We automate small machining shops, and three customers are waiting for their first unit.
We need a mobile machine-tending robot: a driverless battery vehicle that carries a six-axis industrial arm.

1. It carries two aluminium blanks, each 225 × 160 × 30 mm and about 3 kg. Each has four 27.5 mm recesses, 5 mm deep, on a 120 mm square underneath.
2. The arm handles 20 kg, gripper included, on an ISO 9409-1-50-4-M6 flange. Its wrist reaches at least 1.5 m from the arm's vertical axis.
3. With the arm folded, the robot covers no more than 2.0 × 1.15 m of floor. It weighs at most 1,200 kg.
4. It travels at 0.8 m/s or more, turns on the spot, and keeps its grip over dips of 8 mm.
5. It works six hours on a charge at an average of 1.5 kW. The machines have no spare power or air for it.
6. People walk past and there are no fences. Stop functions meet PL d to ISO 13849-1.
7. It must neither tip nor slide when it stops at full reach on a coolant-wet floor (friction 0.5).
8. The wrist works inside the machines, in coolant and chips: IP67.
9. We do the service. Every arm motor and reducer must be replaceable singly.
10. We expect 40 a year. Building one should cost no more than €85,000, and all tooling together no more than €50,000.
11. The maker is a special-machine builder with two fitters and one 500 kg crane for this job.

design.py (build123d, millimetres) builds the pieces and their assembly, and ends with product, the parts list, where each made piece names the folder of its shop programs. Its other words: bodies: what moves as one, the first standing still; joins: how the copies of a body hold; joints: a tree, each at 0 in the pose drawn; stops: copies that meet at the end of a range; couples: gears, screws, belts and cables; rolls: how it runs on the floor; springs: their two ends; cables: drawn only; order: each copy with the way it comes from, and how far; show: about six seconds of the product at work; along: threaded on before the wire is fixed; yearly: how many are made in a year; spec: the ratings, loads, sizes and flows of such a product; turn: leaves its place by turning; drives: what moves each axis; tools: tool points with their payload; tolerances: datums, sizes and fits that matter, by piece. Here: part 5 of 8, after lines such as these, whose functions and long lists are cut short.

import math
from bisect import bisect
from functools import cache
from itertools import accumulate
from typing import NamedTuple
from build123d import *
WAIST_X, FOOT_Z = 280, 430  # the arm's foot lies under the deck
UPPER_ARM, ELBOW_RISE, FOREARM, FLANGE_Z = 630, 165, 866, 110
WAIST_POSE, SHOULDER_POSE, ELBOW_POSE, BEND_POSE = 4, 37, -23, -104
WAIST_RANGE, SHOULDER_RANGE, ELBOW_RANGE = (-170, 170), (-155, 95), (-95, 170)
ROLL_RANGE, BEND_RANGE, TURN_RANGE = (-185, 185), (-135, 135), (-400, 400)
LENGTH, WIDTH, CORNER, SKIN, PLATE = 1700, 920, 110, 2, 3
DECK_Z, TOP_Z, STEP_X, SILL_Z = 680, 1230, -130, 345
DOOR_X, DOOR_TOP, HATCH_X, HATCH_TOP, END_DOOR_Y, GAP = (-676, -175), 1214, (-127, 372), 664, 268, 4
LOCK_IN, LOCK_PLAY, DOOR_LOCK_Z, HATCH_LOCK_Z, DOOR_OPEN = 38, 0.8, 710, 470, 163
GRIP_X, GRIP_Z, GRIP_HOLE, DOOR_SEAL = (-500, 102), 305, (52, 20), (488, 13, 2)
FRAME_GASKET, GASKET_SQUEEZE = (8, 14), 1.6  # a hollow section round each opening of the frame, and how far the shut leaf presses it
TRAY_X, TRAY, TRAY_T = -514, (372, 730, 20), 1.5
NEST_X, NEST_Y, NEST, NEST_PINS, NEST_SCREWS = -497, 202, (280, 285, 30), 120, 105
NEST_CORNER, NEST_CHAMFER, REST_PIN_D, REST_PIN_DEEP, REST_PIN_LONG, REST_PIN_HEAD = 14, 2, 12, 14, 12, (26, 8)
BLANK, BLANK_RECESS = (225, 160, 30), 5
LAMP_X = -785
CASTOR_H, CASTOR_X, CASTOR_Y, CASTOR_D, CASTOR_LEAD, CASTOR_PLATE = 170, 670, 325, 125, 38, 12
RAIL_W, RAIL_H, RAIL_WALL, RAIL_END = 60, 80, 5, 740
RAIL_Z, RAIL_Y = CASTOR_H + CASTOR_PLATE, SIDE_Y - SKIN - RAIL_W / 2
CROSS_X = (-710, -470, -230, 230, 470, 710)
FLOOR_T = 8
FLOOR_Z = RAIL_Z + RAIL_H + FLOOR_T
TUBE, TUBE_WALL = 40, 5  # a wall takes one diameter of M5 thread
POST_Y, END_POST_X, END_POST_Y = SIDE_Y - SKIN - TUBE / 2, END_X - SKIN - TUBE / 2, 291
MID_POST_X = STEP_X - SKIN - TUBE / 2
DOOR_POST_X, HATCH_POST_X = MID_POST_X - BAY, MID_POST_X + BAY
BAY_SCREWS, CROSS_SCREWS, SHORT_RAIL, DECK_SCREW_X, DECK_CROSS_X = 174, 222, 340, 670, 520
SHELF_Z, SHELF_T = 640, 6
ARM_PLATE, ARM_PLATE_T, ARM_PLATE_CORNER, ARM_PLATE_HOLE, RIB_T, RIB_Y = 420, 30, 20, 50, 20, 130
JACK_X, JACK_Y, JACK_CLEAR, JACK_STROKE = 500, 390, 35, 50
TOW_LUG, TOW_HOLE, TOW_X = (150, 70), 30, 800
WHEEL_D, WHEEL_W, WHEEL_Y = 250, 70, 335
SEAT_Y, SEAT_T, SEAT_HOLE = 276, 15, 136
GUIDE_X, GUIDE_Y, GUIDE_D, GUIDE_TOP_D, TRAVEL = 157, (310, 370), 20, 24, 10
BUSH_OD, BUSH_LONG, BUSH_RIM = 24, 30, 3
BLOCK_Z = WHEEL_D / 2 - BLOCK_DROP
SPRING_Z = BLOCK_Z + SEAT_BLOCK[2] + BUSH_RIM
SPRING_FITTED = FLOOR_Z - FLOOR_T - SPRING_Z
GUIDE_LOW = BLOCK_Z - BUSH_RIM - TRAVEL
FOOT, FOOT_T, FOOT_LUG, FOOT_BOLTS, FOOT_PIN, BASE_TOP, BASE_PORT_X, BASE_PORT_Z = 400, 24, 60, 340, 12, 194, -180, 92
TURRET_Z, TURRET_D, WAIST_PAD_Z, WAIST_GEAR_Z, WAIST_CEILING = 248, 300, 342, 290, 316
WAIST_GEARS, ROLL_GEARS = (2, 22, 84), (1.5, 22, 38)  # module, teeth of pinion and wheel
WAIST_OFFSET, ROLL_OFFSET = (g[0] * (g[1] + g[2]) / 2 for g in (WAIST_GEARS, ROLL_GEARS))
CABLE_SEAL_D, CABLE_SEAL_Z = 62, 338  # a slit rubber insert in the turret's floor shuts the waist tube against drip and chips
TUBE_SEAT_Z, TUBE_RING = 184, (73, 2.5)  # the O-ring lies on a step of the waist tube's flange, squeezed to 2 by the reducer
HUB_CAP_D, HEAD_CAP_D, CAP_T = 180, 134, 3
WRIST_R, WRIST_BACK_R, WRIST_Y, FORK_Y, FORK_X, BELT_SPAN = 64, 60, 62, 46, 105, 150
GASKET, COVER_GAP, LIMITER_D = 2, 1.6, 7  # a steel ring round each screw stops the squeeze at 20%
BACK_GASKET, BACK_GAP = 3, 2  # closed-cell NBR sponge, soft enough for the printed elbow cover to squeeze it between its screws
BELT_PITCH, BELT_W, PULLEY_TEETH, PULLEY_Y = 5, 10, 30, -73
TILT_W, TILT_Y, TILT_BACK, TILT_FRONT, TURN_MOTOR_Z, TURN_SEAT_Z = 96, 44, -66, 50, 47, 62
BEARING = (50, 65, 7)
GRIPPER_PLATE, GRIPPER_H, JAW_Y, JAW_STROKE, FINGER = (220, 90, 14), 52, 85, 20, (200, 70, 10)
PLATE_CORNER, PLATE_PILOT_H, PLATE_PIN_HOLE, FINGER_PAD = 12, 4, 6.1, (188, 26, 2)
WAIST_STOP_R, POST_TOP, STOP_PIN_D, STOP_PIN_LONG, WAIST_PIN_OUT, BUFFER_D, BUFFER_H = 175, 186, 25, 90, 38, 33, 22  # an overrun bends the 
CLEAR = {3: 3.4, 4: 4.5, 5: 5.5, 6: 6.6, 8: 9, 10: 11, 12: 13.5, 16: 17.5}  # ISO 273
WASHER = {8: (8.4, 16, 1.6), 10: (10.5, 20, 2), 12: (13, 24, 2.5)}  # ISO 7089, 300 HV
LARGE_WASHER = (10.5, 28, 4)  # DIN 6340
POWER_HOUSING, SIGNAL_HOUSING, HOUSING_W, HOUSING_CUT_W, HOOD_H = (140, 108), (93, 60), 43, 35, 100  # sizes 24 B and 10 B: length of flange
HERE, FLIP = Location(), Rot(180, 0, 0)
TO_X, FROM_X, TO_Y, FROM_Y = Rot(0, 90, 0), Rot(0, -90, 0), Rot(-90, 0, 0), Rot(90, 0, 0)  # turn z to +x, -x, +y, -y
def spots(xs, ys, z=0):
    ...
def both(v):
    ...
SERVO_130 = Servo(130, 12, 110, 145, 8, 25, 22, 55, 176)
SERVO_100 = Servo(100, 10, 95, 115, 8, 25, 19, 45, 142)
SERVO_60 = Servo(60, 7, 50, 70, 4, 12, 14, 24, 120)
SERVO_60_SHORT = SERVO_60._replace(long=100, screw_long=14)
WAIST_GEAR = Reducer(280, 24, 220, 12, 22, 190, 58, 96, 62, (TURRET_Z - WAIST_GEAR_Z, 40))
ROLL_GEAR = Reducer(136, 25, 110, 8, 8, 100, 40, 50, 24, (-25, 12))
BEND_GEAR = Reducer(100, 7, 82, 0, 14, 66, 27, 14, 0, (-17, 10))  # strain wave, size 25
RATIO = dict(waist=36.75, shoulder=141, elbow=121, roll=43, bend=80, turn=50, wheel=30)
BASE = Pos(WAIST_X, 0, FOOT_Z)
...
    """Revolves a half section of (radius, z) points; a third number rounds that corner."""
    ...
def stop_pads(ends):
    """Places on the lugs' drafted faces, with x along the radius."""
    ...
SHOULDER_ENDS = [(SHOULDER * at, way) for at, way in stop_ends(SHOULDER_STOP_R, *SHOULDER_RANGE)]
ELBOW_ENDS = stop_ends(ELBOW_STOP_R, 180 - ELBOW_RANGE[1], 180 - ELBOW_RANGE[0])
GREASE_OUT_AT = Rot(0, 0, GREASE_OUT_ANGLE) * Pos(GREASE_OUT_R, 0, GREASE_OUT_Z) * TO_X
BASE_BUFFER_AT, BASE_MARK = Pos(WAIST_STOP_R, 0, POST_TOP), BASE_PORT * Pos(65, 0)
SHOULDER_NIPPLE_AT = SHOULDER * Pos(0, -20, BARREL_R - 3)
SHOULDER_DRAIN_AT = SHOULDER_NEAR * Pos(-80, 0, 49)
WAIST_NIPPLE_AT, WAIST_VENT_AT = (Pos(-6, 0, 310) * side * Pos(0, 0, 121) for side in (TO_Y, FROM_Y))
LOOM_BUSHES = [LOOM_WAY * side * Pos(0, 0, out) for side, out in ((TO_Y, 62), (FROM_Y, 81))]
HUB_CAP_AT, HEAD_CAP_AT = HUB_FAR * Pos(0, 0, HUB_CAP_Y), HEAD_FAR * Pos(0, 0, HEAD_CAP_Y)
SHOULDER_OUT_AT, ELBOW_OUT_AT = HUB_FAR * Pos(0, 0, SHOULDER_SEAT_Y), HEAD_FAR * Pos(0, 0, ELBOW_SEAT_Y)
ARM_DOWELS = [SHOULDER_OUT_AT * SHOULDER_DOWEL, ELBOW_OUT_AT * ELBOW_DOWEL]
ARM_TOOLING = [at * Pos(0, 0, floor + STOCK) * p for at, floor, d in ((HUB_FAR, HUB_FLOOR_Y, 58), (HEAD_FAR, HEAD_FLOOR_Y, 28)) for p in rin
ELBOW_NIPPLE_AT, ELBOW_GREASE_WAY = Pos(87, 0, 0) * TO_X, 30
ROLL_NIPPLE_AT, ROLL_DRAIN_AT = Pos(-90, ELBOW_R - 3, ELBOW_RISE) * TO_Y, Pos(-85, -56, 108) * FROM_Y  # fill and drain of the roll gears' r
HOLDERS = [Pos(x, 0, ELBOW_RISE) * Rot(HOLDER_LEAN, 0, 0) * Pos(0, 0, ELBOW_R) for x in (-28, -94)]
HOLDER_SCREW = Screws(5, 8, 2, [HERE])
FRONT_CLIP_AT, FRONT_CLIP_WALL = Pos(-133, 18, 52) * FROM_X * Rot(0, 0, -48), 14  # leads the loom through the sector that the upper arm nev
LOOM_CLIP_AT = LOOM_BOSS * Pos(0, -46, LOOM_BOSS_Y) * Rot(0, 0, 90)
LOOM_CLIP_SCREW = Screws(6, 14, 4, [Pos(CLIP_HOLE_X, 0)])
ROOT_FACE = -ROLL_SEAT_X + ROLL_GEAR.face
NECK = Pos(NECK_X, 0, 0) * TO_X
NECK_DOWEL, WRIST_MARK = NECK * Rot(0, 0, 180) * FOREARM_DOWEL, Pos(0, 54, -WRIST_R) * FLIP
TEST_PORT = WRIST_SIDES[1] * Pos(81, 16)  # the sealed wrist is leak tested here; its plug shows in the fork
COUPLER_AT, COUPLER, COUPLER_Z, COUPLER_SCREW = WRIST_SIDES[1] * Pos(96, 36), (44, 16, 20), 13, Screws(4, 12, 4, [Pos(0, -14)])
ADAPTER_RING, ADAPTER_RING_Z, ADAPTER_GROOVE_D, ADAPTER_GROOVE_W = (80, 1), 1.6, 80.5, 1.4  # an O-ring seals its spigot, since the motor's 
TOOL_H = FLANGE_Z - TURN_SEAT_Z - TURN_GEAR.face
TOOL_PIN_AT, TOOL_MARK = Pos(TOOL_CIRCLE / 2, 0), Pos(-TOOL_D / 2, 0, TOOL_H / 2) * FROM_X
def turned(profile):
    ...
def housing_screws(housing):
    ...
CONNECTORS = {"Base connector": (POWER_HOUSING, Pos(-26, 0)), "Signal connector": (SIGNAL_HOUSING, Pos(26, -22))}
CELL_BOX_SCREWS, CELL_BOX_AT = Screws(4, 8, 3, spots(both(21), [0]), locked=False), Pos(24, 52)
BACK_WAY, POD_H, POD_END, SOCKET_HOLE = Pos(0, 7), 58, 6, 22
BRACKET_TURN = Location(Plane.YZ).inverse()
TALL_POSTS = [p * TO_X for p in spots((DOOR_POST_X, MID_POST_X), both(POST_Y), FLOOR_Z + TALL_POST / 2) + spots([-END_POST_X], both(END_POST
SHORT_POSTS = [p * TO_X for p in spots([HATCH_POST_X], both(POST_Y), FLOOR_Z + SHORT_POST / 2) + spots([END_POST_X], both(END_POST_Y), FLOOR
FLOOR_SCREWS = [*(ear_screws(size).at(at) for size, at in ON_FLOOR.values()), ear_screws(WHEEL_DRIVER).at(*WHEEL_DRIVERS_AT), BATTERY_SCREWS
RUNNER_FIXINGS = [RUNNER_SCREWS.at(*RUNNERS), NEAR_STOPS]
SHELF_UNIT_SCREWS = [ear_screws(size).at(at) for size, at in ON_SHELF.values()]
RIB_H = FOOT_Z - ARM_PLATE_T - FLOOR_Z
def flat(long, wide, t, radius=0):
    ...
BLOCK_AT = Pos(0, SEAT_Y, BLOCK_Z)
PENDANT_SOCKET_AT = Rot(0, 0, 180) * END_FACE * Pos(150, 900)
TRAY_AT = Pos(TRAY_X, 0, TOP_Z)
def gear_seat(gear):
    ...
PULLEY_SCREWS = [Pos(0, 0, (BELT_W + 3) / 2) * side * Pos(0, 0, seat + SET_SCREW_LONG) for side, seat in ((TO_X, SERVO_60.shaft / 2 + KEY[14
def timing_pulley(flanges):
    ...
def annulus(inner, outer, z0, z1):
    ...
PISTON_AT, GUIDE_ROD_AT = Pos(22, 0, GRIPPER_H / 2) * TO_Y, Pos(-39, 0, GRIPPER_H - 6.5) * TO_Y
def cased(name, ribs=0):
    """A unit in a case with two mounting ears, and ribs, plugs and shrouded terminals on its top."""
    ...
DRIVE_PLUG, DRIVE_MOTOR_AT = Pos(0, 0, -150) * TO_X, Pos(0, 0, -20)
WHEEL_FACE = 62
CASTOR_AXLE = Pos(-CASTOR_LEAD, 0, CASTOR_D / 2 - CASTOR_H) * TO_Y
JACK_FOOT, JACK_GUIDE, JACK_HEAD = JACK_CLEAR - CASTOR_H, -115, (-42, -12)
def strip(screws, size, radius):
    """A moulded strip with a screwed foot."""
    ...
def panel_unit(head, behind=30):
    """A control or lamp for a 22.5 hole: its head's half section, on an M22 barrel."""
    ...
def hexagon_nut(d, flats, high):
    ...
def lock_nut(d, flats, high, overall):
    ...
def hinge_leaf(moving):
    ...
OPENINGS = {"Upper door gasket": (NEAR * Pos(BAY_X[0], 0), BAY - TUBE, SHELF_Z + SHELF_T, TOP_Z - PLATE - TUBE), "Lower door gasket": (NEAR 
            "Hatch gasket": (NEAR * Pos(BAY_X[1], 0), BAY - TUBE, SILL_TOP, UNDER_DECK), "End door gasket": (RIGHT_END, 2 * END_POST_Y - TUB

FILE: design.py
@cache
def make_earth_stud():
    with BuildPart() as stud:
        add(hexagon_nut(6, 10, 9))
        spin([(0, 0), (6, 0), (6, 4), (3, 4), (3, EARTH_STUD_H), (0, EARTH_STUD_H)])
    return stud.part


@cache
def make_warning_lamp():
    return strip(WARNING_SCREWS, (200, 30, 20), 2.5)


@cache
def make_charging_contacts():
    return strip(CHARGER_SCREWS, (126, 60, 14), 2)


@cache
def make_stop_button():
    return panel_unit([(13, 0), (13, 8), (9, 10), (9, 16), (16, 18), (16, 24, 4), (0, 27)], 45)


@cache
def make_start_button():
    return panel_unit([(14, 0), (14, 6), (11, 8), (11, 10), (0, 11)])


@cache
def make_signal_lamp():
    return panel_unit([(20, 0), (20, 26, 14), (0, 26)])


@cache
def make_pendant_socket():
    return panel_unit([(14, 0), (14, 4), (11, 6), (11, 22, 4), (0, 22)])


@cache
def make_hinge_fixed_leaf():
    return hinge_leaf(moving=False)


@cache
def make_hinge_moving_leaf():
    return hinge_leaf(moving=True)


@cache
def make_touchscreen_glass():
    return flat(246, 172, 1.5)


@cache
def make_pendant_screen():
    return flat(134, 104, 2)


@cache
def make_pendant_stop():
    return turned([(0, 0), (9, 0), (9, 8), (15, 10), (15, 18, 4), (0, 20)])


@cache
def make_monitor_adapter():
    return flat(74, 40, 26, 12)


@cache
def make_tie_mount():
    return flat(32, 32, 4, 3)


@cache
def make_panel_nut():
    return hexagon_nut(22, 26, -4)


@cache
def make_nut_m4():
    return lock_nut(4, 7, 3.2, 5)


@cache
def make_nut_m5():
    return lock_nut(5, 8, 4.7, 6.2)


@cache
def make_nut_m6():
    return lock_nut(6, 10, 5.2, 7)


@cache
def make_sealing_washer():
    return annulus(6, 12, 0, WASHER_T)


def washer(inner, outer, t):
    return annulus(inner, outer, 0, t)


@cache
def make_washer_m8():
    return washer(*WASHER[8])


@cache
def make_washer_m10():
    return washer(*WASHER[10])


@cache
def make_washer_m12():
    return washer(*WASHER[12])


@cache
def make_large_washer():
    return washer(*LARGE_WASHER)


@cache
def make_bend_pulley():
    return timing_pulley(flanges=(0, BELT_W + 2))


@cache
def make_plain_pulley():
    return timing_pulley(flanges=())


@cache
def make_stop_buffer():
    return annulus(STOP_PIN_D + 0.1, BUFFER_D, -BUFFER_H, 0)


@cache
def make_gasket_limiter():
    return annulus(CLEAR[4], LIMITER_D, 0, COVER_GAP)


@cache
def make_elbow_limiter():
    return annulus(CLEAR[4], LIMITER_D, 0, BACK_GAP)


@cache
def make_earth_bar():
    return cased("Earth bar")


# ================================================================ where every copy sits
AT, BODIES, SCREW_KINDS = {}, {}, {}


def fit(body, frame, name, *places):
    """Places copies of a piece on a body, and returns their names."""
    first = len(AT.setdefault(name, []))
    AT[name] += [frame * p for p in places or [HERE]]
    names = [f"{name}-{k + 1}" for k in range(first, len(AT[name]))]
    BODIES.setdefault(body, []).extend(names)
    return names


def place_of(copy):
    name, _, number = copy.rpartition("-")
    return AT[name][int(number) - 1]


def way(frame, *local):
    """A direction of a frame, in the vehicle's."""
    return [round(v, 5) for v in (frame * Pos(*(local or (0, 0, 1)))).position - frame.position]


def point(frame, *local):
    return [round(v, 3) for v in (frame * Pos(*local or (0, 0, 0))).position]


def put(copies, direction, travel):
    return [{"put": copies, "from": direction, "travel": travel}]


def along(copies, travel):
    """Steps that bring each copy in down its own z."""
    ways = {}
    for copy in copies:
        ways.setdefault(tuple(way(place_of(copy))), []).append(copy)
    return [{"put": names, "from": [v * math.copysign(1, travel) for v in direction], "travel": abs(travel)} for direction, names in ways.items()]


def screw(body, frame, screws, room=0):
    """Places a pattern of screws, and returns the steps that drive them."""
    SCREW_KINDS[screws.name] = (screws.kind, screws.d, screws.length)
    return along(fit(body, frame, screws.name, *[p * Pos(0, 0, screws.grip) for p in screws.places]), screws.length + 10 + room)


def nuts(body, frame, screws, t=SKIN, travel=15):
    """Places a nut on each screw, behind a sheet, and returns the steps."""
    return along(fit(body, frame, f"Nut M{screws.d}", *[p * Pos(0, 0, -t) * FLIP for p in screws.places]), travel)


def bolt_on(name, frame, screws, from_above=False):
    """Places a unit on a skin of the vehicle, with its screws and nuts. In the empty cabinet the nuts come through the open top."""
    steps, last = along(fit(V, frame, name), 30) + screw(V, frame, screws, 80), nuts(V, frame, screws)
    return steps + ([{"put": step["put"], "path": [way(frame, 0, 0, -200), [0, 0, 1000]]} for step in last] if from_above else last)


def sideways(steps, aside):
    """The same steps for screws that come in from the side before they are driven."""
    return [{"put": [c], "path": [[v * step["travel"] for v in step["from"]], way(place_of(c), aside, 0, 0)]} for step in steps for c in step["put"]]


def group(name, steps, direction, travel):
    return [{"group": name, "steps": steps}, {"put": ["@" + name], "from": direction, "travel": travel}]


def first(copies):
    return [{"put": copies}]


UP, DOWN = [0, 0, 1], [0, 0, -1]
ORDER, JOINS, JOINTS, STOPS, COUPLES, DRIVES, SPRINGS = [], [], [], [], [], [], []


def join(kind, copies, *others):
    """Joins each copy to each of the others."""
    JOINS.extend([a, b, kind] for a in copies for b in others)


def pairs(kind, copies, others):
    JOINS.extend([a, b, kind] for a, b in zip(copies, others))


def joint(name, on, moves, frame, kind="hinge", **more):
    JOINTS.append({"name": name, "type": kind, "on": on, "moves": moves, "at": point(frame), "axis": way(frame), **more})


def from_pose(limits, pose=0):
    return [v - pose for v in limits]


def panel_mount(body, frame, name, *places, t=SKIN):
    """Places controls in their panel holes with a nut behind, and returns the steps."""
    units = fit(body, frame, name, *places)
    return along(units, 60) + along(fit(body, frame, "Panel nut", *[p * Pos(0, 0, -t) for p in places or [HERE]]), -50)


def earth_stud(body, copy):
    """Welds a piece's earth stud on, and returns the step."""
    stud = fit(body, EARTH_STUDS[copy.rpartition("-")[0]], "Earth stud")
    join("weld", stud, copy)
    return along(stud, 20)


def washers(body, frame, screws, travel):
    """Places a washer under each screw's head, and returns the steps."""
    return along(fit(body, frame, f"Washer M{screws.d}", *[p * Pos(0, 0, screws.grip - WASHER[screws.d][2]) for p in screws.places]), travel)


def dowel(body, at, name, pressed_in, travel=20):
    """Presses a dowel halfway in, and returns the step."""
    pin = fit(body, at, name)
    join("press", pin, pressed_in)
    return along(pin, travel)


# ---------------------------------------------------------------- welded body: MIG fillets on the tubes and plates, stitch welds on the skins
V = "vehicle"
ACROSS = Rot(0, 0, 90)
floor = fit(V, HERE, "Floor plate", Pos(0, 0, FLOOR_Z - FLOOR_T))
rails = fit(V, HERE, "Side rail", *[t * Pos(0, -RAIL_Y, RAIL_Z + RAIL_H / 2) for t in HALF_TURN])
members = fit(V, HERE, "Cross member", *[Pos(x, 0, RAIL_Z + RAIL_H / 2) * ACROSS for x in CROSS_X])
scanner_plates = fit(V, HERE, "Scanner plate", *[t * Pos(0, 0, CASTOR_H) for t in HALF_TURN])
castor_plates = fit(V, HERE, "Castor plate", *[t * Pos(0, 0, RAIL_Z) * FLIP for t in HALF_TURN])
tow_lugs = fit(V, HERE, "Tow lug", *[t * Pos(TOW_X, 0, CASTOR_H) for t in HALF_TURN])
long_ribs = fit(V, HERE, "Long rib", *[Pos(WAIST_X, y + RIB_T / 2, FLOOR_Z + RIB_H / 2) * FROM_Y for y in both(RIB_Y)])
cross_ribs = fit(V, HERE, "Cross rib", *[Pos(WAIST_X + x - RIB_T / 2, 0, FLOOR_Z + RIB_H / 2) * Location(Plane.YZ) for x in both(170)])
arm_plate = fit(V, BASE, "Arm plate")
tall = [fit(V, at, "Door post" if k == 2 else "Tall post")[0] for k, at in enumerate(TALL_POSTS)]
short = [fit(V, at, "End door post" if k == 3 else "Short post")[0] for k, at in enumerate(SHORT_POSTS)]
TOP_RAIL_Z, DECK_RAIL_Z = TOP_Z - PLATE - TUBE / 2, DECK_Z - PLATE - TUBE / 2
bay_posts = [[(tall[0], tall[2]), (tall[1], tall[3])], [(tall[2], short[0]), (tall[3], short[1])]]
bay_rails = []
for x, top, (near, far) in zip(BAY_X, (TOP_RAIL_Z, DECK_RAIL_Z), bay_posts):
    levels = [("Frame rail", Pos(x, -POST_Y, SILL_Z + TUBE / 2) * FLIP, near), ("Frame rail", Pos(x, -POST_Y, top), near)]
    if top == TOP_RAIL_Z:  # the cabinet has no sill on its far side: the battery slides out there
        levels += [("Frame rail", Pos(x, -POST_Y, SHELF_Z - TUBE / 2), near), ("Panel rail", Pos(x, POST_Y, SHELF_Z - TUBE / 2) * HALF_TURN[1], far)]
    else:
        levels.insert(1, ("Frame rail", Pos(x, POST_Y, SILL_Z + TUBE / 2) * TO_Y, far))
    for name, at, ends in [*levels, ("Panel rail", Pos(x, POST_Y, top) * HALF_TURN[1], far)]:
        bay_rails += fit(V, at, name)
        join("weld", bay_rails[-1:], *ends)
short_rails = fit(V, HERE, "Short rail", *spots([HATCH_POST_X + TUBE / 2 + SHORT_RAIL / 2], both(POST_Y), DECK_RAIL_Z))
cross_rails = fit(V, HERE, "Cross rail", Pos(MID_POST_X, 0, TOP_RAIL_Z) * ACROSS, *[Pos(x, 0, DECK_RAIL_Z) * ACROSS * FLIP for x in (STEP_X + TUBE, DECK_CROSS_X)])
end_rails = fit(V, HERE, "End rail", Pos(-END_POST_X, 0, TOP_RAIL_Z) * ACROSS, Pos(END_POST_X, 0, DECK_RAIL_Z) * ACROSS, Pos(END_POST_X, 0, SILL_Z + TUBE / 2) * ACROSS * FLIP)
cabinet_skin, near_skin, far_skin = (fit(V, HERE, name) for name in ("Cabinet skin", "Near corner skin", "Far corner skin"))
hinge_strip, step_wall = fit(V, NEAR, "Hinge strip"), fit(V, STEP, "Step wall")
join("weld", members + floor, *rails)
join("weld", members + long_ribs + cross_ribs + tall + short, *floor)
pairs("weld", scanner_plates + castor_plates, rails + rails[::-1])
pairs("weld", scanner_plates + castor_plates + tow_lugs, [members[-1], members[0]] * 3)
join("weld", long_ribs, *arm_plate)
pairs("weld", short_rails, short)
join("weld", cross_rails[:1] + step_wall, *tall[2:4])
join("weld", cross_rails[1:2], *bay_rails[-2:])
join("weld", cross_rails[2:], *short_rails)
join("weld", end_rails[:1], *tall[4:])
join("weld", end_rails[1:], *short[2:])
join("weld", cabinet_skin, *tall[:2], *tall[4:])
join("weld", near_skin, *short[::2])
join("weld", far_skin, *short[1::2])
join("weld", hinge_strip, tall[2])
ORDER += first(floor) + put(members, DOWN, 100) + put(rails, DOWN, 100) + put(scanner_plates + castor_plates + tow_lugs, DOWN, 40)
ORDER += put(long_ribs, UP, 150) + put(cross_ribs, UP, 150) + put(arm_plate, UP, 60) + put(tall + short, UP, 60)
ORDER += [step for side in both(1) for step in put([c for c in bay_rails if place_of(c).position.Y * side > 0], [0, side, 0], 60)]
ORDER += put(short_rails, UP, 60) + put(cross_rails + end_rails[:2], UP, 60) + put(end_rails[2:], [1, 0, 0], 60) + [step for copy in (*tall[2:4], short[0], short[3]) for step in earth_stud(V, copy)]
ORDER += put(cabinet_skin, [-1, 0, 0], 220) + put(near_skin + far_skin, UP, 360) + put(step_wall, UP, TOP_Z - DECK_Z + 30) + put(hinge_strip, [0, -1, 0], 30)
ORDER += bolt_on("Charging contacts", CHARGER_AT, CHARGER_SCREWS, from_above=True) + bolt_on("Corner sensor", SENSOR_AT, PAIR_SCREWS, from_above=True)

# ---------------------------------------------------------------- doors
seals = fit(V, NEAR, "Door seal", *[Pos(x, top + DOOR_SEAL[1] / 2) for x, top in zip(BAY_X, (DOOR_TOP, HATCH_TOP))])
pairs("glue", seals, [bay_rails[1], bay_rails[7]])
gaskets = [fit(V, at, name, Pos(0, (low + high) / 2, GASKET_SQUEEZE))[0] for name, (at, _, low, high) in OPENINGS.items()]
pairs("glue", gaskets, [tall[2]] * 3 + [short[3]])
ORDER += along(seals + gaskets, 20)
for name, frame, hinges, lock in (("Door", NEAR, DOOR_HINGES_AT, DOOR_LOCK_AT), ("Hatch", NEAR, HATCH_HINGES_AT, HATCH_LOCK_AT), ("End door", RIGHT_END, END_HINGES_AT, END_LOCK_AT)):
    body, latch, out = name.lower(), f"{name.lower()} lock", way(frame)
    leaf = fit(body, frame, name)
    steps = first(leaf) + earth_stud(body, *leaf)
    if name == "Door":
        recess = fit(body, PAN_AT, "Screen pan")
        join("weld", recess, *leaf)
        screen = fit(body, PAN_AT * OUTSIDE, "Touchscreen") + fit(body, PAN_AT * OUTSIDE, "Touchscreen glass", Pos(0, 0, 7))
        join("glue", screen[1:], screen[0])
        steps += put(recess, way(frame, 0, 0, -1), 80) + put(screen, way(PAN_AT), 120) + screw(body, PAN_AT, SCREEN_SCREWS)
        for control, places in (("Selector", PAN_BUTTONS[:1]), ("Key selector", PAN_BUTTONS[3:]), ("Start button", PAN_BUTTONS[1:2]), ("Stop button", PAN_BUTTONS[2:3])):
            steps += panel_mount(body, PAN_AT, control, *places)
    barrel = fit(body, lock, "Lock housing") + fit(latch, lock, "Lock plug")
    steps += put(barrel, out, 70) + along(fit(body, lock, "Panel nut", Pos(0, 0, -SKIN) * Rot(0, 0, 30)), -60)
    ORDER += group(f"{body} leaf", steps, out, 130)
    for at in hinges:
        ORDER += put(fit(V, at, "Hinge fixed leaf") + fit(body, at, "Hinge moving leaf"), out, 30)
    on_leaf = HINGE_SCREWS.at(*[h * HALF_TURN[1] for h in hinges])
    fixed, moving = screw(V, HERE, HINGE_POST_SCREWS.at(*hinges)), screw(body, HERE, on_leaf)
    ORDER += fixed + moving + nuts(body, HERE, on_leaf) + along(fit(latch, lock, "Lock tongue", *TONGUE_SCREW.places), 20)
    ORDER += along(fit(latch, lock, "Tongue washer", TONGUE_SCREW.places[0] * Pos(0, 0, TONGUE_T)), 20) + screw(latch, lock, TONGUE_SCREW)
    joint(body, V, body, hinges[0] * Pos(0, 0, 5) * TO_Y, range=[0, DOOR_OPEN], after={latch: 90})
    joint(latch, body, latch, lock, range=[0, 90], holds_by=barrel)  # its stops and detent lie inside the bought lock
    STOPS.append({"joint": body, "at": DOOR_OPEN, "between": [moving[0]["put"][1], fixed[0]["put"][0]]})

# ---------------------------------------------------------------- running gear
for side, turn in zip(("left", "right"), HALF_TURN):
    seat, wheel, rotor, drive_at = f"{side} seat", f"{side} wheel", f"{side} wheel rotor", turn * AXLE * Pos(0, 0, SEAT_Y)
    wheel_at = drive_at * Pos(0, 0, WHEEL_FACE)
    posts = fit(V, turn * Pos(0, 0, GUIDE_LOW), "Guide post", *GUIDES)
    springs = fit(V, turn * Pos(0, 0, SPRING_Z), "Seat spring", *GUIDES)
    from_above = fit(V, turn, "Large washer", *[p * Pos(0, 0, FLOOR_Z) for p in GUIDES]) + screw(V, turn, GUIDE_TOP_SCREWS)[0]["put"]
    ORDER += put(posts, DOWN, 200) + [{"put": [c], "path": [[0, 0, 35], [round(-place_of(c).position.X), 0, 0], [0, 0, 1000]]} for c in from_above] + put(springs, DOWN, 200)
    blocks = fit(seat, turn, "Seat block", *[p * BLOCK_AT for p in spots(both(GUIDE_X), [0])])
    bushes = fit(seat, turn * Pos(0, 0, SPRING_Z - BUSH_RIM), "Guide bush", *GUIDES)
    lower = fit(seat, turn * Pos(0, 0, BLOCK_Z), "Guide bush", *[p * FLIP for p in GUIDES])
    pairs("press", bushes + lower, [b for b in blocks for _ in GUIDE_Y] * 2)
    for k, block in enumerate(blocks):  # each block finds its place on its posts before the plate is screwed to it
        ORDER += group(f"{side} block {k + 1}", first([block]) + put(bushes[2 * k:2 * k + 2], UP, 60) + put(lower[2 * k:2 * k + 2], DOWN, 60), DOWN, 140)
    bars = fit(V, turn, "Retaining bar", *spots(both(GUIDE_X), [sum(GUIDE_Y) / 2], GUIDE_LOW - GUIDE_LOW_SCREWS.grip))
    unit = fit(seat, drive_at, "Drive case") + fit(rotor, drive_at, "Drive rotor", DRIVE_MOTOR_AT) + fit(wheel, drive_at, "Drive output")
    steps = first(fit(seat, drive_at, "Seat plate", Pos(0, 0, -SEAT_T))) + put(unit, way(drive_at), 240) + screw(seat, drive_at, DRIVE_SCREWS)
    steps += put(fit(wheel, wheel_at, "Wheel hub") + fit(wheel, wheel_at, "Wheel tyre"), way(drive_at), 120) + screw(wheel, wheel_at, WHEEL_SCREWS, 20)
    ORDER += put(bars, DOWN, 100) + screw(V, turn, GUIDE_LOW_SCREWS) + group(f"{side} drive", steps, DOWN, 260) + screw(seat, turn, BLOCK_SCREWS.at(*spots(both(GUIDE_X), [0])))
    # the seat droops only into a dip of the floor
    joint(f"{side} suspension", V, seat, turn * Pos(0, WHEEL_Y, WHEEL_D / 2), "slide", range=both(TRAVEL))
    STOPS += [{"joint": f"{side} suspension", "at": -TRAVEL, "between": [lower[0], bars[0]]}, {"joint": f"{side} suspension", "at": TRAVEL, "between": [bushes[0], posts[0]]}]
    SPRINGS += [{"copy": c, "from": [seat, point(place_of(c))], "to": [V, point(place_of(c), 0, 0, SPRING_FITTED)]} for c in springs]
    for body in (wheel, rotor):
        joint(body, seat, body, Pos(*point(wheel_at)) * TO_Y)
    COUPLES.append({"follows": rotor, "drive": wheel, "ratio": RATIO["wheel"], "between": unit[1:], "unit": True})
    DRIVES.append({"joint": wheel, "by": unit[:2], "rated": 85, "peak": 250, "speed": 460, "brake": True})
for k, at in enumerate(CASTORS, 1):
    fork, wheel = f"castor fork {k}", f"castor wheel {k}"
    ORDER += put(fit(V, at, "Castor top") + fit(fork, at, "Castor fork") + fit(wheel, at, "Castor wheel", CASTOR_AXLE), DOWN, 100)
    joint(f"castor {k} swivel", V, fork, at)
    joint(f"castor {k} roll", fork, wheel, at * CASTOR_AXLE)

for k, at in enumerate(JACKS, 1):
    name = f"jack {k}"
    jack = fit(V, at, "Jack case") + fit(name, at, "Jack ram")
    sole = fit(name, at, "Jack pad", Pos(0, 0, JACK_FOOT))
    join("glue", sole, jack[1])
    ORDER += put(jack, DOWN, 100) + put(sole, DOWN, 20)
    joint(name, V, name, at * FLIP, "slide", range=[0, JACK_STROKE])
    STOPS += [{"joint": name, "at": v, "between": jack[::-1]} for v in (0, JACK_STROKE)]
    DRIVES.append({"joint": name, "by": jack, "rated": 6000, "peak": 8000, "speed": 10, "brake": True})
ORDER += screw(V, HERE, CASTOR_SCREWS.at(*CASTORS, *JACKS))
for turn in HALF_TURN:
    ORDER += put(fit(V, turn * SCANNER_AT, "Scanner") + fit(V, turn * SCANNER_AT, "Scanner window"), DOWN, 60) + screw(V, turn * SCANNER_AT, SCANNER_SCREWS)

# ---------------------------------------------------------------- electrics and air
units = [c for name, (_, at) in ON_FLOOR.items() for c in fit(V, at, name)]
ORDER += put(units + fit(V, HERE, "Wheel driver", *WHEEL_DRIVERS_AT) + fit(V, HERE, "Battery runner", *RUNNERS), UP, 1000)
ORDER += put(fit(V, HERE, "Battery sleeve", *BATTERY_SCREWS.at(*RUNNERS).places, *NEAR_STOPS.places), UP, 30) + [step for screws in RUNNER_FIXINGS for step in screw(V, HERE, screws)]
ORDER += put(fit(V, BATTERY_AT, "Battery"), [0, 1, 0], 820) + [step for screws in FLOOR_SCREWS for step in screw(V, HERE, screws)]
steps = first(fit(V, HERE, "Shelf", Pos(0, 0, SHELF_Z))) + put(fit(V, BOARD_AT, "Standoff", *BOARD_HOLES), UP, 30) + put(fit(V, BOARD_AT, "Relay board", Pos(0, 0, STANDOFF_H)), UP, 30)
ORDER += group("shelf", steps + screw(V, HERE, BOARD_SCREWS), [0, 1, 0], 950) + screw(V, HERE, SHELF_SCREWS)
ORDER += put([c for name, (_, at) in ON_SHELF.items() for c in fit(V, at, name)], UP, 620) + [step for screws in SHELF_UNIT_SCREWS for step in screw(V, HERE, screws)]
wall_grommet = fit(V, STEP, "Wall grommet", STEP_WAY)
join("snap", wall_grommet, *step_wall)
floor_grommets = fit(V, Pos(0, 0, FLOOR_Z - FLOOR_T), "Floor grommet", *FLOOR_WAYS)
join("snap", floor_grommets, *floor)
ORDER += along(wall_grommet, 20) + along(floor_grommets, 20) + panel_mount(V, PENDANT_SOCKET_AT, "Pendant socket")
ORDER += panel_mount(V, BRAKE_KEY_AT, "Brake release") + panel_mount(V, SERVICE_SOCKET_AT, "Service socket") + [{"put": fit(V, MAIN_SWITCH_AT, "Main switch"), "path": [[60, 0, 0], [0, 0, 620]]}]
ORDER += along(fit(V, MAIN_SWITCH_AT, "Main switch handle"), 30) + screw(V, MAIN_SWITCH_AT, SWITCH_SCREWS, 40)

# ---------------------------------------------------------------- base and waist; all through the arm, faces that close a grease room or the wrist get flange sealant
foot_dowels, base = fit(V, BASE, "Foot dowel", FOOT_PINS[0]) + fit(V, BASE, "Foot diamond pin", FOOT_PINS[1] * ACROSS), fit(V, BASE, "Base")
join("press", foot_dowels, *arm_plate)
PORT_FACE = BASE * BASE_PORT * Pos(0, 0, PORT_SCREWS.grip)
steps = first(base) + along(fit(V, BASE, "Outlet plug", GREASE_OUT_AT), 30) + along(fit(V, BASE * BASE_PORT, "Connector plate"), 30) + screw(V, BASE * BASE_PORT, PORT_SCREWS)
steps += along(fit(V, PORT_FACE, "Encoder cells", CELL_BOX_AT), 40) + screw(V, PORT_FACE, CELL_BOX_SCREWS.at(CELL_BOX_AT))
for name, (housing, at) in CONNECTORS.items():
    steps += along(fit(V, PORT_FACE * at, name), 40) + screw(V, PORT_FACE * at, housing_screws(housing), HOOD_H)
pin, buffer = (fit(V, BASE * BASE_BUFFER_AT * Pos(0, 0, WAIST_PIN_OUT), name) for name in ("Stop pin", "Stop buffer"))
join("press", pin, *base)
join("glue", buffer, *pin)
steps += put(pin, UP, 60) + put(buffer, UP, 40) + along(fit(V, BASE, "Waist tube", Pos(0, 0, TUBE_SEAT_Z)), 30) + along(fit(V, BASE, "Tube ring", Pos(0, 0, TUBE_SEAT_Z + 5)), 160)
ORDER += put(foot_dowels, UP, 40)
ARM_STARTS = len(ORDER)
ORDER += steps


def reducer(name, frame, case_on, output_on, input_on):
    return fit(case_on, frame, f"{name} reducer case") + fit(output_on, frame, f"{name} reducer output") + fit(input_on, frame, f"{name} reducer input")


def servo(name, frame, on, rotor, turn=0):
    return fit(on, frame, name) + fit(rotor, frame, f"{name} rotor", Rot(0, 0, turn))


def drive(name, on, moves, frame, limits, motor, gear, rated, peak, speed, input_on):
    """An axis of the arm, with the input of its reducer following it."""
    joint(name, on, moves, frame, range=limits)
    joint(f"{name} input", input_on, next(b for b, copies in BODIES.items() if gear[2] in copies), frame)
    COUPLES.append({"follows": f"{name} input", "drive": name, "ratio": -RATIO[name.split()[-1]], "between": [gear[2], gear[1]], "unit": True})
    DRIVES.append({"joint": name, "by": motor, "rated": rated, "peak": peak, "speed": speed, "brake": True})


def spur_stage(name, on, frame, gears, copies):
    joint(f"{name} rotor", on, f"{name} rotor", frame)
    COUPLES.append({"follows": f"{name} rotor", "drive": f"{name} input", "ratio": -gears[2] / gears[1], "between": copies})


at, motor_at = TURRET * WAIST_GEAR_AT, TURRET * WAIST_MOTOR_AT
gear = fit("turret", at, "Waist reducer case") + fit(V, BASE * WAIST_GEAR_AT, "Waist reducer output") + fit("waist input", at, "Waist reducer input")
steps = first(gear) + along(fit("turret", at, "Stop dog", Pos(0, 0, WAIST_GEAR.flange_t)), 40) + screw("turret", at, WAIST_STOP)
ORDER += group("waist reducer", steps, UP, 200) + screw(V, BASE * WAIST_GEAR_AT, WAIST_OUT)
wheel = fit("waist input", at * gear_seat(WAIST_GEAR), "Waist gear")
ORDER += put(wheel, UP, 60) + screw("waist input", at * gear_seat(WAIST_GEAR), WAIST_WHEEL)
turret, seal = fit("turret", TURRET, "Turret"), fit("turret", TURRET, "Waist seal", Pos(0, 0, WAIST_CEILING))
join("press", seal, *turret)
steps = first(turret) + put(seal, DOWN, 100) + along(fit("turret", TURRET, "Grease nipple", WAIST_NIPPLE_AT, SHOULDER_NIPPLE_AT) + fit("turret", TURRET, "Drain plug", SHOULDER_DRAIN_AT, WAIST_VENT_AT), 80)
bushes = fit("turret", TURRET, "Loom bush", *LOOM_BUSHES)
pads = fit("turret", TURRET, "Stop pad", *stop_pads(SHOULDER_ENDS))
join("press", bushes, *turret)
join("glue", pads, *turret)
lid = fit("turret", TURRET, "Cable seal", Pos(0, 0, CABLE_SEAL_Z))
join("press", lid, *turret)
steps += along(bushes, 100) + along(pads, 15) + [{"put": lid, "path": [[0, 0, 16], way(TURRET, WAIST_OFFSET, 0, 0), [0, 0, 150]]}]
ORDER += group("turret", steps, UP, 120) + screw("turret", at, WAIST_CASE, 80)
mesh = 180 / WAIST_GEARS[1]
motor = servo("Large motor", motor_at, "turret", "waist rotor", mesh)
small = fit("waist rotor", motor_at * Rot(0, 0, mesh), "Waist pinion", Pos(0, 0, SHAFT_SHOULDERS[SERVO_130][1]))
steps = first(motor) + put(small, DOWN, 60) + along(fit("waist rotor", motor_at, "Pinion washer", Pos(0, 0, SERVO_130.shaft_long + PINION_PROUD)), 20) + screw("waist rotor", motor_at, PINION_SCREW)
ORDER += group("waist motor", steps, UP, 250) + screw("turret", motor_at, SERVO_130.screws)
drive("waist", V, "turret", TURRET * Pos(0, 0, TURRET_Z), from_pose(WAIST_RANGE, WAIST_POSE), motor, gear, 980, 2450, 175, "turret")
spur_stage("waist", "turret", motor_at * FLIP, WAIST_GEARS, small + wheel)

# ---------------------------------------------------------------- shoulder and elbow
at, motor_at, far, near = TURRET * SHOULDER_GEAR_AT, TURRET * SHOULDER_MOTOR_AT, way(TURRET, 0, 1, 0), way(TURRET, 0, -1, 0)
gear = fit("turret", at, "Shoulder reducer case") + fit("upper arm", ARM * SHOULDER_OUT_AT, "Shoulder reducer output") + fit("shoulder rotor", at, "Shoulder reducer input")
motor = servo("Large motor", motor_at, "turret", "shoulder rotor")
ORDER += put(gear, far, 140) + screw("turret", at, SHOULDER_CASE) + put(motor, near, 90) + screw("turret", motor_at, SERVO_130.screws)
ORDER += dowel("upper arm", ARM * ARM_DOWELS[0], "Hub dowel", gear[1]) + group("upper arm", first(fit("upper arm", ARM, "Upper arm")) + along(fit("upper arm", ARM, "Outlet plug", *ARM_TOOLING), 90), far, 60)
ORDER += washers("upper arm", ARM * SHOULDER_OUT_AT, SHOULDER_OUT, 90) + screw("upper arm", ARM * SHOULDER_OUT_AT, SHOULDER_OUT, 60)
drive("shoulder", "turret", "upper arm", at, from_pose(SHOULDER_RANGE, SHOULDER_POSE), motor, gear, 1150, 3000, 175, "turret")

at, motor_at = ELBOW * ELBOW_GEAR_AT, ELBOW * ELBOW_MOTOR_AT
gear = fit("elbow", at, "Elbow reducer case") + fit("upper arm", ARM * ELBOW_OUT_AT, "Elbow reducer output") + fit("elbow rotor", at, "Elbow reducer input", HALF_TURN[1])
elbow, motor = fit("elbow", ELBOW, "Elbow housing"), servo("Elbow motor", motor_at, "elbow", "elbow rotor")
pads = fit("elbow", ELBOW, "Stop pad", *stop_pads(ELBOW_ENDS))
join("glue", pads, *elbow)
steps = first(elbow) + put(pads, far, 40) + along(fit("elbow", ELBOW, "Grease nipple", ELBOW_NIPPLE_AT, ROLL_NIPPLE_AT) + fit("elbow", ELBOW, "Drain plug", ROLL_DRAIN_AT), 30)
steps += put(gear, far, 200) + screw("elbow", at, ELBOW_CASE) + dowel("upper arm", ARM * ARM_DOWELS[1], "Hub dowel", gear[1]) + put(motor, near, 90) + screw("elbow", motor_at, SERVO_100.screws)
for name, screws, places in (("Loom clip", LOOM_CLIP_SCREW, (LOOM_CLIP_AT, FRONT_CLIP_AT)), ("Hose holder", HOLDER_SCREW, HOLDERS)):
    steps += along(fit("elbow", ELBOW, name, *places), 30) + screw("elbow", ELBOW, screws.at(*places), 30)
ORDER += group("elbow", steps, near, 60) + washers("upper arm", ARM * ELBOW_OUT_AT, ELBOW_OUT, 60) + screw("upper arm", ARM * ELBOW_OUT_AT, ELBOW_OUT, 30)
drive("elbow", "upper arm", "elbow", at, from_pose(ELBOW_RANGE, ELBOW_POSE), motor, gear, 490, 1400, 170, "elbow")
HOSE_TIES = [HUB_CAP_AT * Pos(-62, 0, CAP_T), HEAD_CAP_AT * Pos(47, 0, CAP_T)]  # they hold the air hose
for name, at, screws, tie_at in zip(("Shoulder cap", "Elbow cap"), (HUB_CAP_AT, HEAD_CAP_AT), (HUB_CAP_SCREWS, HEAD_CAP_SCREWS), HOSE_TIES):
    lid, eye, tie = fit("upper arm", ARM * at, name), fit("upper arm", ARM * at, "Cap grommet"), fit("upper arm", ARM, "Tie mount", tie_at)
    join("snap", eye, *lid)
    join("glue", tie, *lid)
    ORDER += put(lid, far, 30) + screw("upper arm", ARM * at, screws) + put(eye + tie, far, 30)

# ---------------------------------------------------------------- forearm
at, motor_at, forward, back = ELBOW * ROLL_GEAR_AT, ELBOW * ROLL_MOTOR_AT, way(ELBOW, -1, 0, 0), way(ELBOW, 1, 0, 0)
guard = fit("elbow", ELBOW * ROLL, "Roll tube", Pos(0, 0, 64))
join("press", guard, *elbow)
gear, wheel = reducer("Roll", at, "elbow", "forearm", "forearm roll input"), fit("forearm roll input", at * gear_seat(ROLL_GEAR), "Roll gear")
steps = first(gear) + put(wheel, back, 30) + screw("forearm roll input", at * gear_seat(ROLL_GEAR), ROLL_WHEEL)
ORDER += put(guard, forward, 100) + group("roll reducer", steps, forward, 100) + screw("elbow", at, ROLL_CASE)
mesh = 180 / ROLL_GEARS[1]
motor = servo("Wrist motor", motor_at, "elbow", "forearm roll rotor", mesh)
small = fit("forearm roll rotor", motor_at * Rot(0, 0, mesh), "Roll pinion", Pos(0, 0, SHAFT_SHOULDERS[SERVO_60][1]))
steps = first(motor) + put(small, forward, 30) + along(fit("forearm roll rotor", motor_at, "End washer", Pos(0, 0, SERVO_60.shaft_long + PINION_PROUD)), 20) + screw("forearm roll rotor", motor_at, END_SCREW)
ORDER += group("roll motor", steps, back, 170) + screw("elbow", motor_at, SERVO_60.screws, 110)
drive("forearm roll", "elbow", "forearm", at, from_pose(ROLL_RANGE), motor, gear, 75, 220, 360, "elbow")
spur_stage("forearm roll", "elbow", motor_at, ROLL_GEARS, small + wheel)
root, seal = fit("forearm", WRIST * ROOT_AT, "Forearm root"), fit("forearm", WRIST * ROOT_AT, "Roll seal", Pos(0, 0, ROOT_FACE))
join("press", seal, *root)
steps = first(root) + put(seal, back, 30) + dowel("forearm", WRIST * FOREARM_AT * FOREARM_DOWEL, "Link dowel", *root)
ORDER += dowel("forearm", at * ROLL_DOWEL, "Hub dowel", gear[1]) + group("forearm root", steps, forward, 40) + washers("forearm", at, ROLL_OUT, 130) + screw("forearm", at, ROLL_OUT, 110)
ORDER += put(fit("forearm", WRIST * FOREARM_AT, "Forearm"), forward, 30) + sideways(screw("forearm", WRIST * FOREARM_AT, FOREARM_SCREWS), 80)

# ---------------------------------------------------------------- wrist
at, motor_at, tool = HAND * TURN_GEAR_AT, HAND * TURN_MOTOR_AT, way(HAND)
gear, motor = reducer("Turn", at, "tilting body", "flange", "turn rotor"), servo("Turn motor", motor_at, "tilting body", "turn rotor")
cartridge = first(fit("tilting body", motor_at, "Turn adapter")) + along(fit("tilting body", motor_at, "Adapter ring", Pos(0, 0, ADAPTER_RING_Z)), -20)
cartridge += along(motor, -50) + screw("tilting body", motor_at, SERVO_60_SHORT.screws)
turn_motor, turn_gear = motor, gear
at, motor_at = WRIST * BEND_GEAR_AT, WRIST * BEND_MOTOR_AT
wrist, tilting = fit("forearm", WRIST, "Wrist housing"), fit("tilting body", HAND, "Tilting body")
gear = fit("forearm", at, "Bend reducer case") + fit("tilting body", HAND * BEND_GEAR_AT, "Bend reducer output") + fit("bend input", at, "Bend reducer input")
BEARING_AT = TO_Y * Pos(0, 0, TILT_Y - BEARING[2])
rings = fit("tilting body", WRIST * BEARING_AT, "Bend bearing outer ring") + fit("forearm", WRIST * BEARING_AT, "Bend bearing inner ring")
join("press", rings[:1], *tilting)
steps = first(wrist) + dowel("forearm", WRIST * NECK_DOWEL, "Link dowel", *wrist) + along(fit("forearm", WRIST * TEST_PORT, "Drain plug", Pos(0, 0, FORK_Y - WRIST_Y) * FLIP), 20)
ORDER += group("wrist housing", steps, forward, 30) + sideways(screw("forearm", WRIST * NECK, FOREARM_SCREWS), 80)
ORDER += group("tilting body", first(tilting) + put(rings, far, 20), forward, 160) + put(gear, near, 60) + screw("forearm", at, BEND_CASE)
ORDER += [{"put": step["put"], "path": [way(WRIST, 0, 20, 0), way(HAND, 0, 0, 160)]} for step in screw("tilting body", HAND * BEND_GEAR_AT, BEND_OUT)]  # driven through the bearing
ORDER += group("turn motor", cartridge, tool, 140) + put(turn_gear, tool, 40) + screw("tilting body", HAND * TURN_GEAR_AT, TURN_CASE, 80)  # its lead is drawn out through the bearing
pivot, seal = fit("forearm", WRIST * WRIST_SIDES[1], "Wrist pivot"), fit("forearm", WRIST * TO_Y, "Bend seal", Pos(0, 0, TILT_Y))
join("press", seal, *pivot)
ORDER += group("wrist pivot", first(pivot) + put(seal, near, 30), far, 50) + screw("forearm", WRIST * WRIST_SIDES[1], PIVOT_SCREWS)
ORDER += put(fit("forearm", WRIST * COUPLER_AT, "Lead coupler"), far, 30) + screw("forearm", WRIST * COUPLER_AT, COUPLER_SCREW)
motor = servo("Wrist motor", motor_at, "forearm", "bend rotor")
steps = first(fit("forearm", motor_at, "Bend motor plate")) + put(motor, far, 50) + screw("forearm", motor_at, SERVO_60.screws)
pulleys = fit("bend rotor", motor_at, "Bend pulley", Pos(0, 0, -PULLEY_Y - WRIST_Y)) + fit("bend input", at, "Plain pulley", Pos(0, 0, PULLEY_Y + WRIST_Y + BEND_GEAR.flange_t) * FLIP)
belt = fit("forearm", WRIST, "Bend belt", Pos(0, PULLEY_Y - 1.5, 0) * FROM_Y)
ORDER += group("bend motor", steps, near, 150) + screw("forearm", motor_at, BEND_PLATE_SCREWS) + put(pulleys, near, 30)
for body, pulley in zip(("bend rotor", "bend input"), pulleys):
    ORDER += along(fit(body, place_of(pulley), "Set screw", *PULLEY_SCREWS), 20)
ORDER += [{"put": belt, "in_place": "wound"}]
for side in WRIST_SIDES:
    ORDER += along(fit("forearm", WRIST * side, "Wrist gasket", Pos(0, 0, (COVER_GAP - GASKET) / 2)), 40) + along(fit("forearm", WRIST * side, "Gasket limiter", *COVER_SCREWS.places), 40)
    ORDER += along(fit("forearm", WRIST * side, "Wrist cover", Pos(0, 0, COVER_GAP)), 40) + screw("forearm", WRIST * side, COVER_SCREWS)
BACK_AT = ELBOW * ELBOW_BACK  # the wrist's loom is pushed in from the wrist, and plugged into the elbow cover as that goes on
BACK_COVER_AT = BACK_AT * Pos(0, 0, BACK_GAP)
lid, eye = fit("elbow", BACK_COVER_AT, "Elbow cover"), fit("elbow", BACK_COVER_AT, "Socket grommet", Pos(0, -ROLL_OFFSET, POD_H - POD_END))
join("snap", eye, *lid)
ORDER += along(fit("elbow", BACK_AT, "Elbow gasket", Pos(0, 0, (BACK_GAP - BACK_GASKET) / 2)), 90) + along(fit("elbow", BACK_AT, "Elbow limiter", *BACK_HOLES.places), 90)
ORDER += group("elbow cover", first(lid) + along(eye, 20) + panel_mount("elbow", BACK_COVER_AT * BACK_WAY * Pos(0, 0, BACK_T), "Wrist connector", t=BACK_T), back, 90)
ORDER += put(fit("elbow", BACK_COVER_AT * Pos(0, 0, BACK_T), "Loom guard", BRACKET_TURN.inverse()), back, 70) + screw("elbow", BACK_AT, BACK_SCREWS, 50) + screw("elbow", BACK_AT, GUARD_SCREWS, 50)
drive("bend", "forearm", "tilting body", at, from_pose(BEND_RANGE, BEND_POSE), motor, gear, 63, 137, 360, "forearm")
joint("bend rotor", "forearm", "bend rotor", motor_at * FLIP)
COUPLES.append({"follows": "bend rotor", "drive": "bend input", "between": pulleys[::-1], "belt": belt[0]})
drive("turn", "tilting body", "flange", HAND * TURN_GEAR_AT, from_pose(TURN_RANGE), turn_motor, turn_gear, 25, 56, 600, "tilting body")

# ---------------------------------------------------------------- tool and valve group
FLANGE_AT = HAND * Pos(0, 0, FLANGE_Z)
flange = fit("flange", FLANGE_AT, "Tool flange", Pos(0, 0, -TOOL_H))
ORDER += put(flange, tool, 30) + screw("flange", HAND * TURN_GEAR_AT, TURN_OUT) + dowel("flange", FLANGE_AT * TOOL_PIN_AT, "Link dowel", *flange)
ORDER += put(fit("flange", FLANGE_AT, "Gripper plate"), tool, 30) + screw("flange", FLANGE_AT, TOOL_SCREWS)
gripper = fit("flange", HAND * GRIPPER_AT, "Gripper body")

jaws = [fit(f"jaw {k}", HAND * turn * GRIPPER_AT, "Gripper jaw")[0] for k, turn in enumerate(HALF_TURN, 1)]
ORDER += put(gripper + jaws, tool, 40) + screw("flange", HAND * GRIPPER_AT, GRIPPER_SCREWS, 80)
for name, at, screws in (("Camera bracket", CAMERA_BRACKET_AT, CAMERA_BRACKET_SCREWS), ("Camera", CAMERA_AT, CAMERA_SCREWS)):
    ORDER += put(fit("flange", HAND * at, name), tool, 40) + screw("flange", HAND * at, screws, 100)
for k, (turn, jaw) in enumerate(zip(HALF_TURN, jaws), 1):
    name, at = f"jaw {k}", HAND * turn * JAW_FACE
    finger, lining = fit(name, at, "Gripper finger"), fit(name, at, "Finger pad", Pos(0, 16 - FINGER[1] + FINGER_PAD[1] / 2, -FINGER_PAD[2]))
    tag = fit(name, at, "Park tag", Pos(0, 14 - FINGER[1] + PARK_TAG[1] / 2, FINGER[2])) if k == 1 else []
    join("glue", lining + tag, *finger)
    ORDER += group(f"finger {k}", first(finger) + along(lining, -10) + along(tag, 10), way(at), 30) + screw(name, at, FINGER_SCREWS)
    joint(name, "flange", name, HAND * turn * GRIPPER_AT * PISTON_AT * FLIP, "slide", range=[0, JAW_STROKE])
    STOPS += [{"joint": name, "at": v, "between": [jaw, *gripper]} for v in (0, JAW_STROKE)]
    DRIVES.append({"joint": name, "by": [*gripper, jaw], "rated": 600, "peak": 630, "speed": 100})
steps = first(fit("forearm", WRIST * VALVES_AT, "Valve bracket", BRACKET_TURN.inverse()))
for name, (size, at) in VALVE_UNITS.items():
    at, screws = WRIST * VALVES_AT * at, ear_screws(size, small=True)
    steps += along(fit("forearm", at, name), 30) + screw("forearm", at, screws, 50) + nuts("forearm", at, screws, BRACKET_SCREWS.grip, 100)
ORDER += group("valves", steps, way(WRIST), 130) + screw("forearm", WRIST * VALVES_AT, BRACKET_SCREWS, 50)

# ---------------------------------------------------------------- the arm is built, wired, greased and tested on a stand, and craned on whole; deck and insert close round it
units, steps = ([step for step in ORDER[ARM_STARTS:] if key in step] for key in ("group", "put"))
ORDER[ARM_STARTS:] = [*units, {"group": "arm", "steps": steps}, {"put": ["@arm"], "path": [[0, 0, 40], [15 - FOOT_LUG, 0, 0], [0, 0, 900]]}]
ORDER += [{"put": [copy], "path": [[0, 0, 60], [0, at.position.Y, 0], [0, 0, 1400]]} for copy, at in zip(screw(V, BASE, FOOT_SCREWS)[0]["put"], FOOT_SCREWS.places)]
DECK_AT = Pos(0, 0, DECK_Z - PLATE)
deck, insert, strips = fit(V, DECK_AT, "Deck"), fit(V, DECK_AT, "Deck insert"), fit(V, HERE, "Deck strip", *DECK_STRIPS)
collar = fit(V, Pos(WAIST_X, 0, DECK_Z), "Deck collar", *HALF_TURN)
join("weld", strips, *deck)
pairs("glue", collar, deck + insert)
ORDER += [{"group": "deck", "steps": first(deck) + put(strips, DOWN, 20) + earth_stud(V, *deck)}, {"put": ["@deck"], "path": [[0, 0, 7], [0, -650, 0], [0, 0, 30], [0, -330, 0]]}]
steps = first(insert) + along(fit(V, DECK_AT * DECK_WAY, "Cable gland", Pos(0, 0, PLATE)), 20) + along(fit(V, DECK_AT * DECK_WAY, "Gland nut"), -20)
ORDER += [{"group": "deck insert", "steps": steps}, {"put": ["@deck insert"], "path": [[0, 0, 7], [0, 500, 0]]}]
ORDER += screw(V, HERE, DECK_SCREWS) + screw(V, HERE, INSERT_SCREWS) + [{"put": [half], "path": [[0, 0, 4], [0, 200 * side, 0]]} for half, side in zip(collar, both(1))]

# ---------------------------------------------------------------- covers and fixtures
ORDER += bolt_on("Air regulator", REGULATOR_AT, PAIR_SCREWS, from_above=True)
lid = fit(V, HERE, "Cabinet top", Pos(0, 0, TOP_Z - PLATE))
steps = first(lid) + earth_stud(V, *lid) + panel_mount(V, Pos(LAMP_X, 0, TOP_Z), "Signal lamp", t=PLATE) + put(fit(V, TRAY_AT, "Tray"), UP, 40)
for k, at in enumerate(NESTS, 1):
    nest, pins = fit(V, at, "Nest"), fit(V, at, "Rest pin", *NEST_PIN_SPOTS)
    ORDER += [{"group": f"nest {k}", "steps": first(nest) + put(pins, UP, 30) + screw(V, at, REST_PIN_SCREW.at(*NEST_PIN_SPOTS))}]
    steps += along(fit(V, at, "Nest ring", *NEST_SCREW.at(Pos(0, 0, TRAY_T + NEST_RING_SEAT[1] / 2)).places), 30) + put([f"@nest {k}"], UP, 60)
    steps += along(fit(V, at, "Sealing washer", *NEST_SCREW.at(Pos(0, 0, TRAY_T + NEST_FLOOR)).places), 30) + screw(V, at, NEST_SCREW) + nuts(V, at, NEST_SCREW, PLATE)
workpiece = fit(V, NESTS[1], "Workpiece", Pos(0, 0, NEST[2] + REST_PIN_HEAD[1] - BLANK_RECESS))
join("rests", workpiece, *pins)
steps += panel_mount(V, PART_SENSOR_AT, "Part sensor", t=PLATE + TRAY_T) + panel_mount(V, PARK_SWITCH_AT, "Park switch", t=PLATE)
ORDER += group("cabinet top", steps, UP, 80) + screw(V, HERE, TOP_SCREWS) + put(workpiece, UP, 40)
panel = fit(V, FAR, "Side panel")
ORDER += group("side panel", first(panel) + earth_stud(V, *panel) + panel_mount(V, FAR_STOP_AT, "Stop button"), [0, 1, 0], 80) + screw(V, HERE, PANEL_SCREWS)
for k, turn in enumerate(HALF_TURN, 1):
    steps = first(fit(V, turn, "End skirt")) + panel_mount(V, turn * END_STOP_AT, "Stop button") + bolt_on("Warning lamp", turn * WARNING_AT, WARNING_SCREWS)
    steps += put(fit(V, turn, "Bumper"), way(turn, 1, 0, 0), 200) + screw(V, turn, BUMPER_SCREWS)
    ORDER += group(f"end skirt {k}", steps, way(turn, 1, 0, 0), 300) + screw(V, turn, END_SKIRT_SCREWS)
    skirt, grips = fit(V, turn * SKIRT_AT, "Side skirt"), fit(V, turn, "Skirt grip", *GRIPS)
    join("snap", grips, *skirt)
    ORDER += group(f"side skirt {k}", first(skirt) + along(grips, 20), way(turn * NEAR), 50) + screw(V, turn, SIDE_SKIRT_SCREWS)
ties = fit(V, NEAR, "Tie mount", Pos(-722, 920, SKIN), Pos(MID_POST_X + 2, TOP_RAIL_Z + 2, SKIN)) + fit("door", NEAR, "Tie mount", Pos(-195, 915, SKIN))
pairs("glue", ties, [*cabinet_skin, *hinge_strip, "Door-1"])
ORDER += along(ties, 20)

# what lies on the deck for commissioning; it is taken off before the vehicle travels
PENDANT_AT, KEYBOARD_AT, MOUSE_AT = Pos(164, -316, DECK_Z), Pos(536, 362, DECK_Z) * Rot(0, 0, -10), Pos(770, 348, DECK_Z) * Rot(0, 0, 55)
MONITOR_AT, ADAPTER_AT, HAND_SCANNER_AT = Pos(665, 196, DECK_Z) * Rot(0, 0, 117), Pos(530, -36, DECK_Z) * Rot(0, 0, -55), Pos(-58, -356, DECK_Z)
pendant = fit(V, PENDANT_AT, "Pendant") + fit(V, PENDANT_AT, "Pendant screen", Pos(-4, -10, 41)) + fit(V, PENDANT_AT, "Pendant stop", Pos(74, 58, 44))
loose = [c for name, at in (("Keyboard", KEYBOARD_AT), ("Mouse", MOUSE_AT), ("Monitor", MONITOR_AT), ("Monitor adapter", ADAPTER_AT), ("Hand scanner", HAND_SCANNER_AT)) for c in fit(V, at, name)]
join("rests", pendant[:1] + loose, *deck)
ORDER += put(pendant, UP, 60) + put(loose, UP, 60)

# ================================================================ cables and hoses
CABLES = []
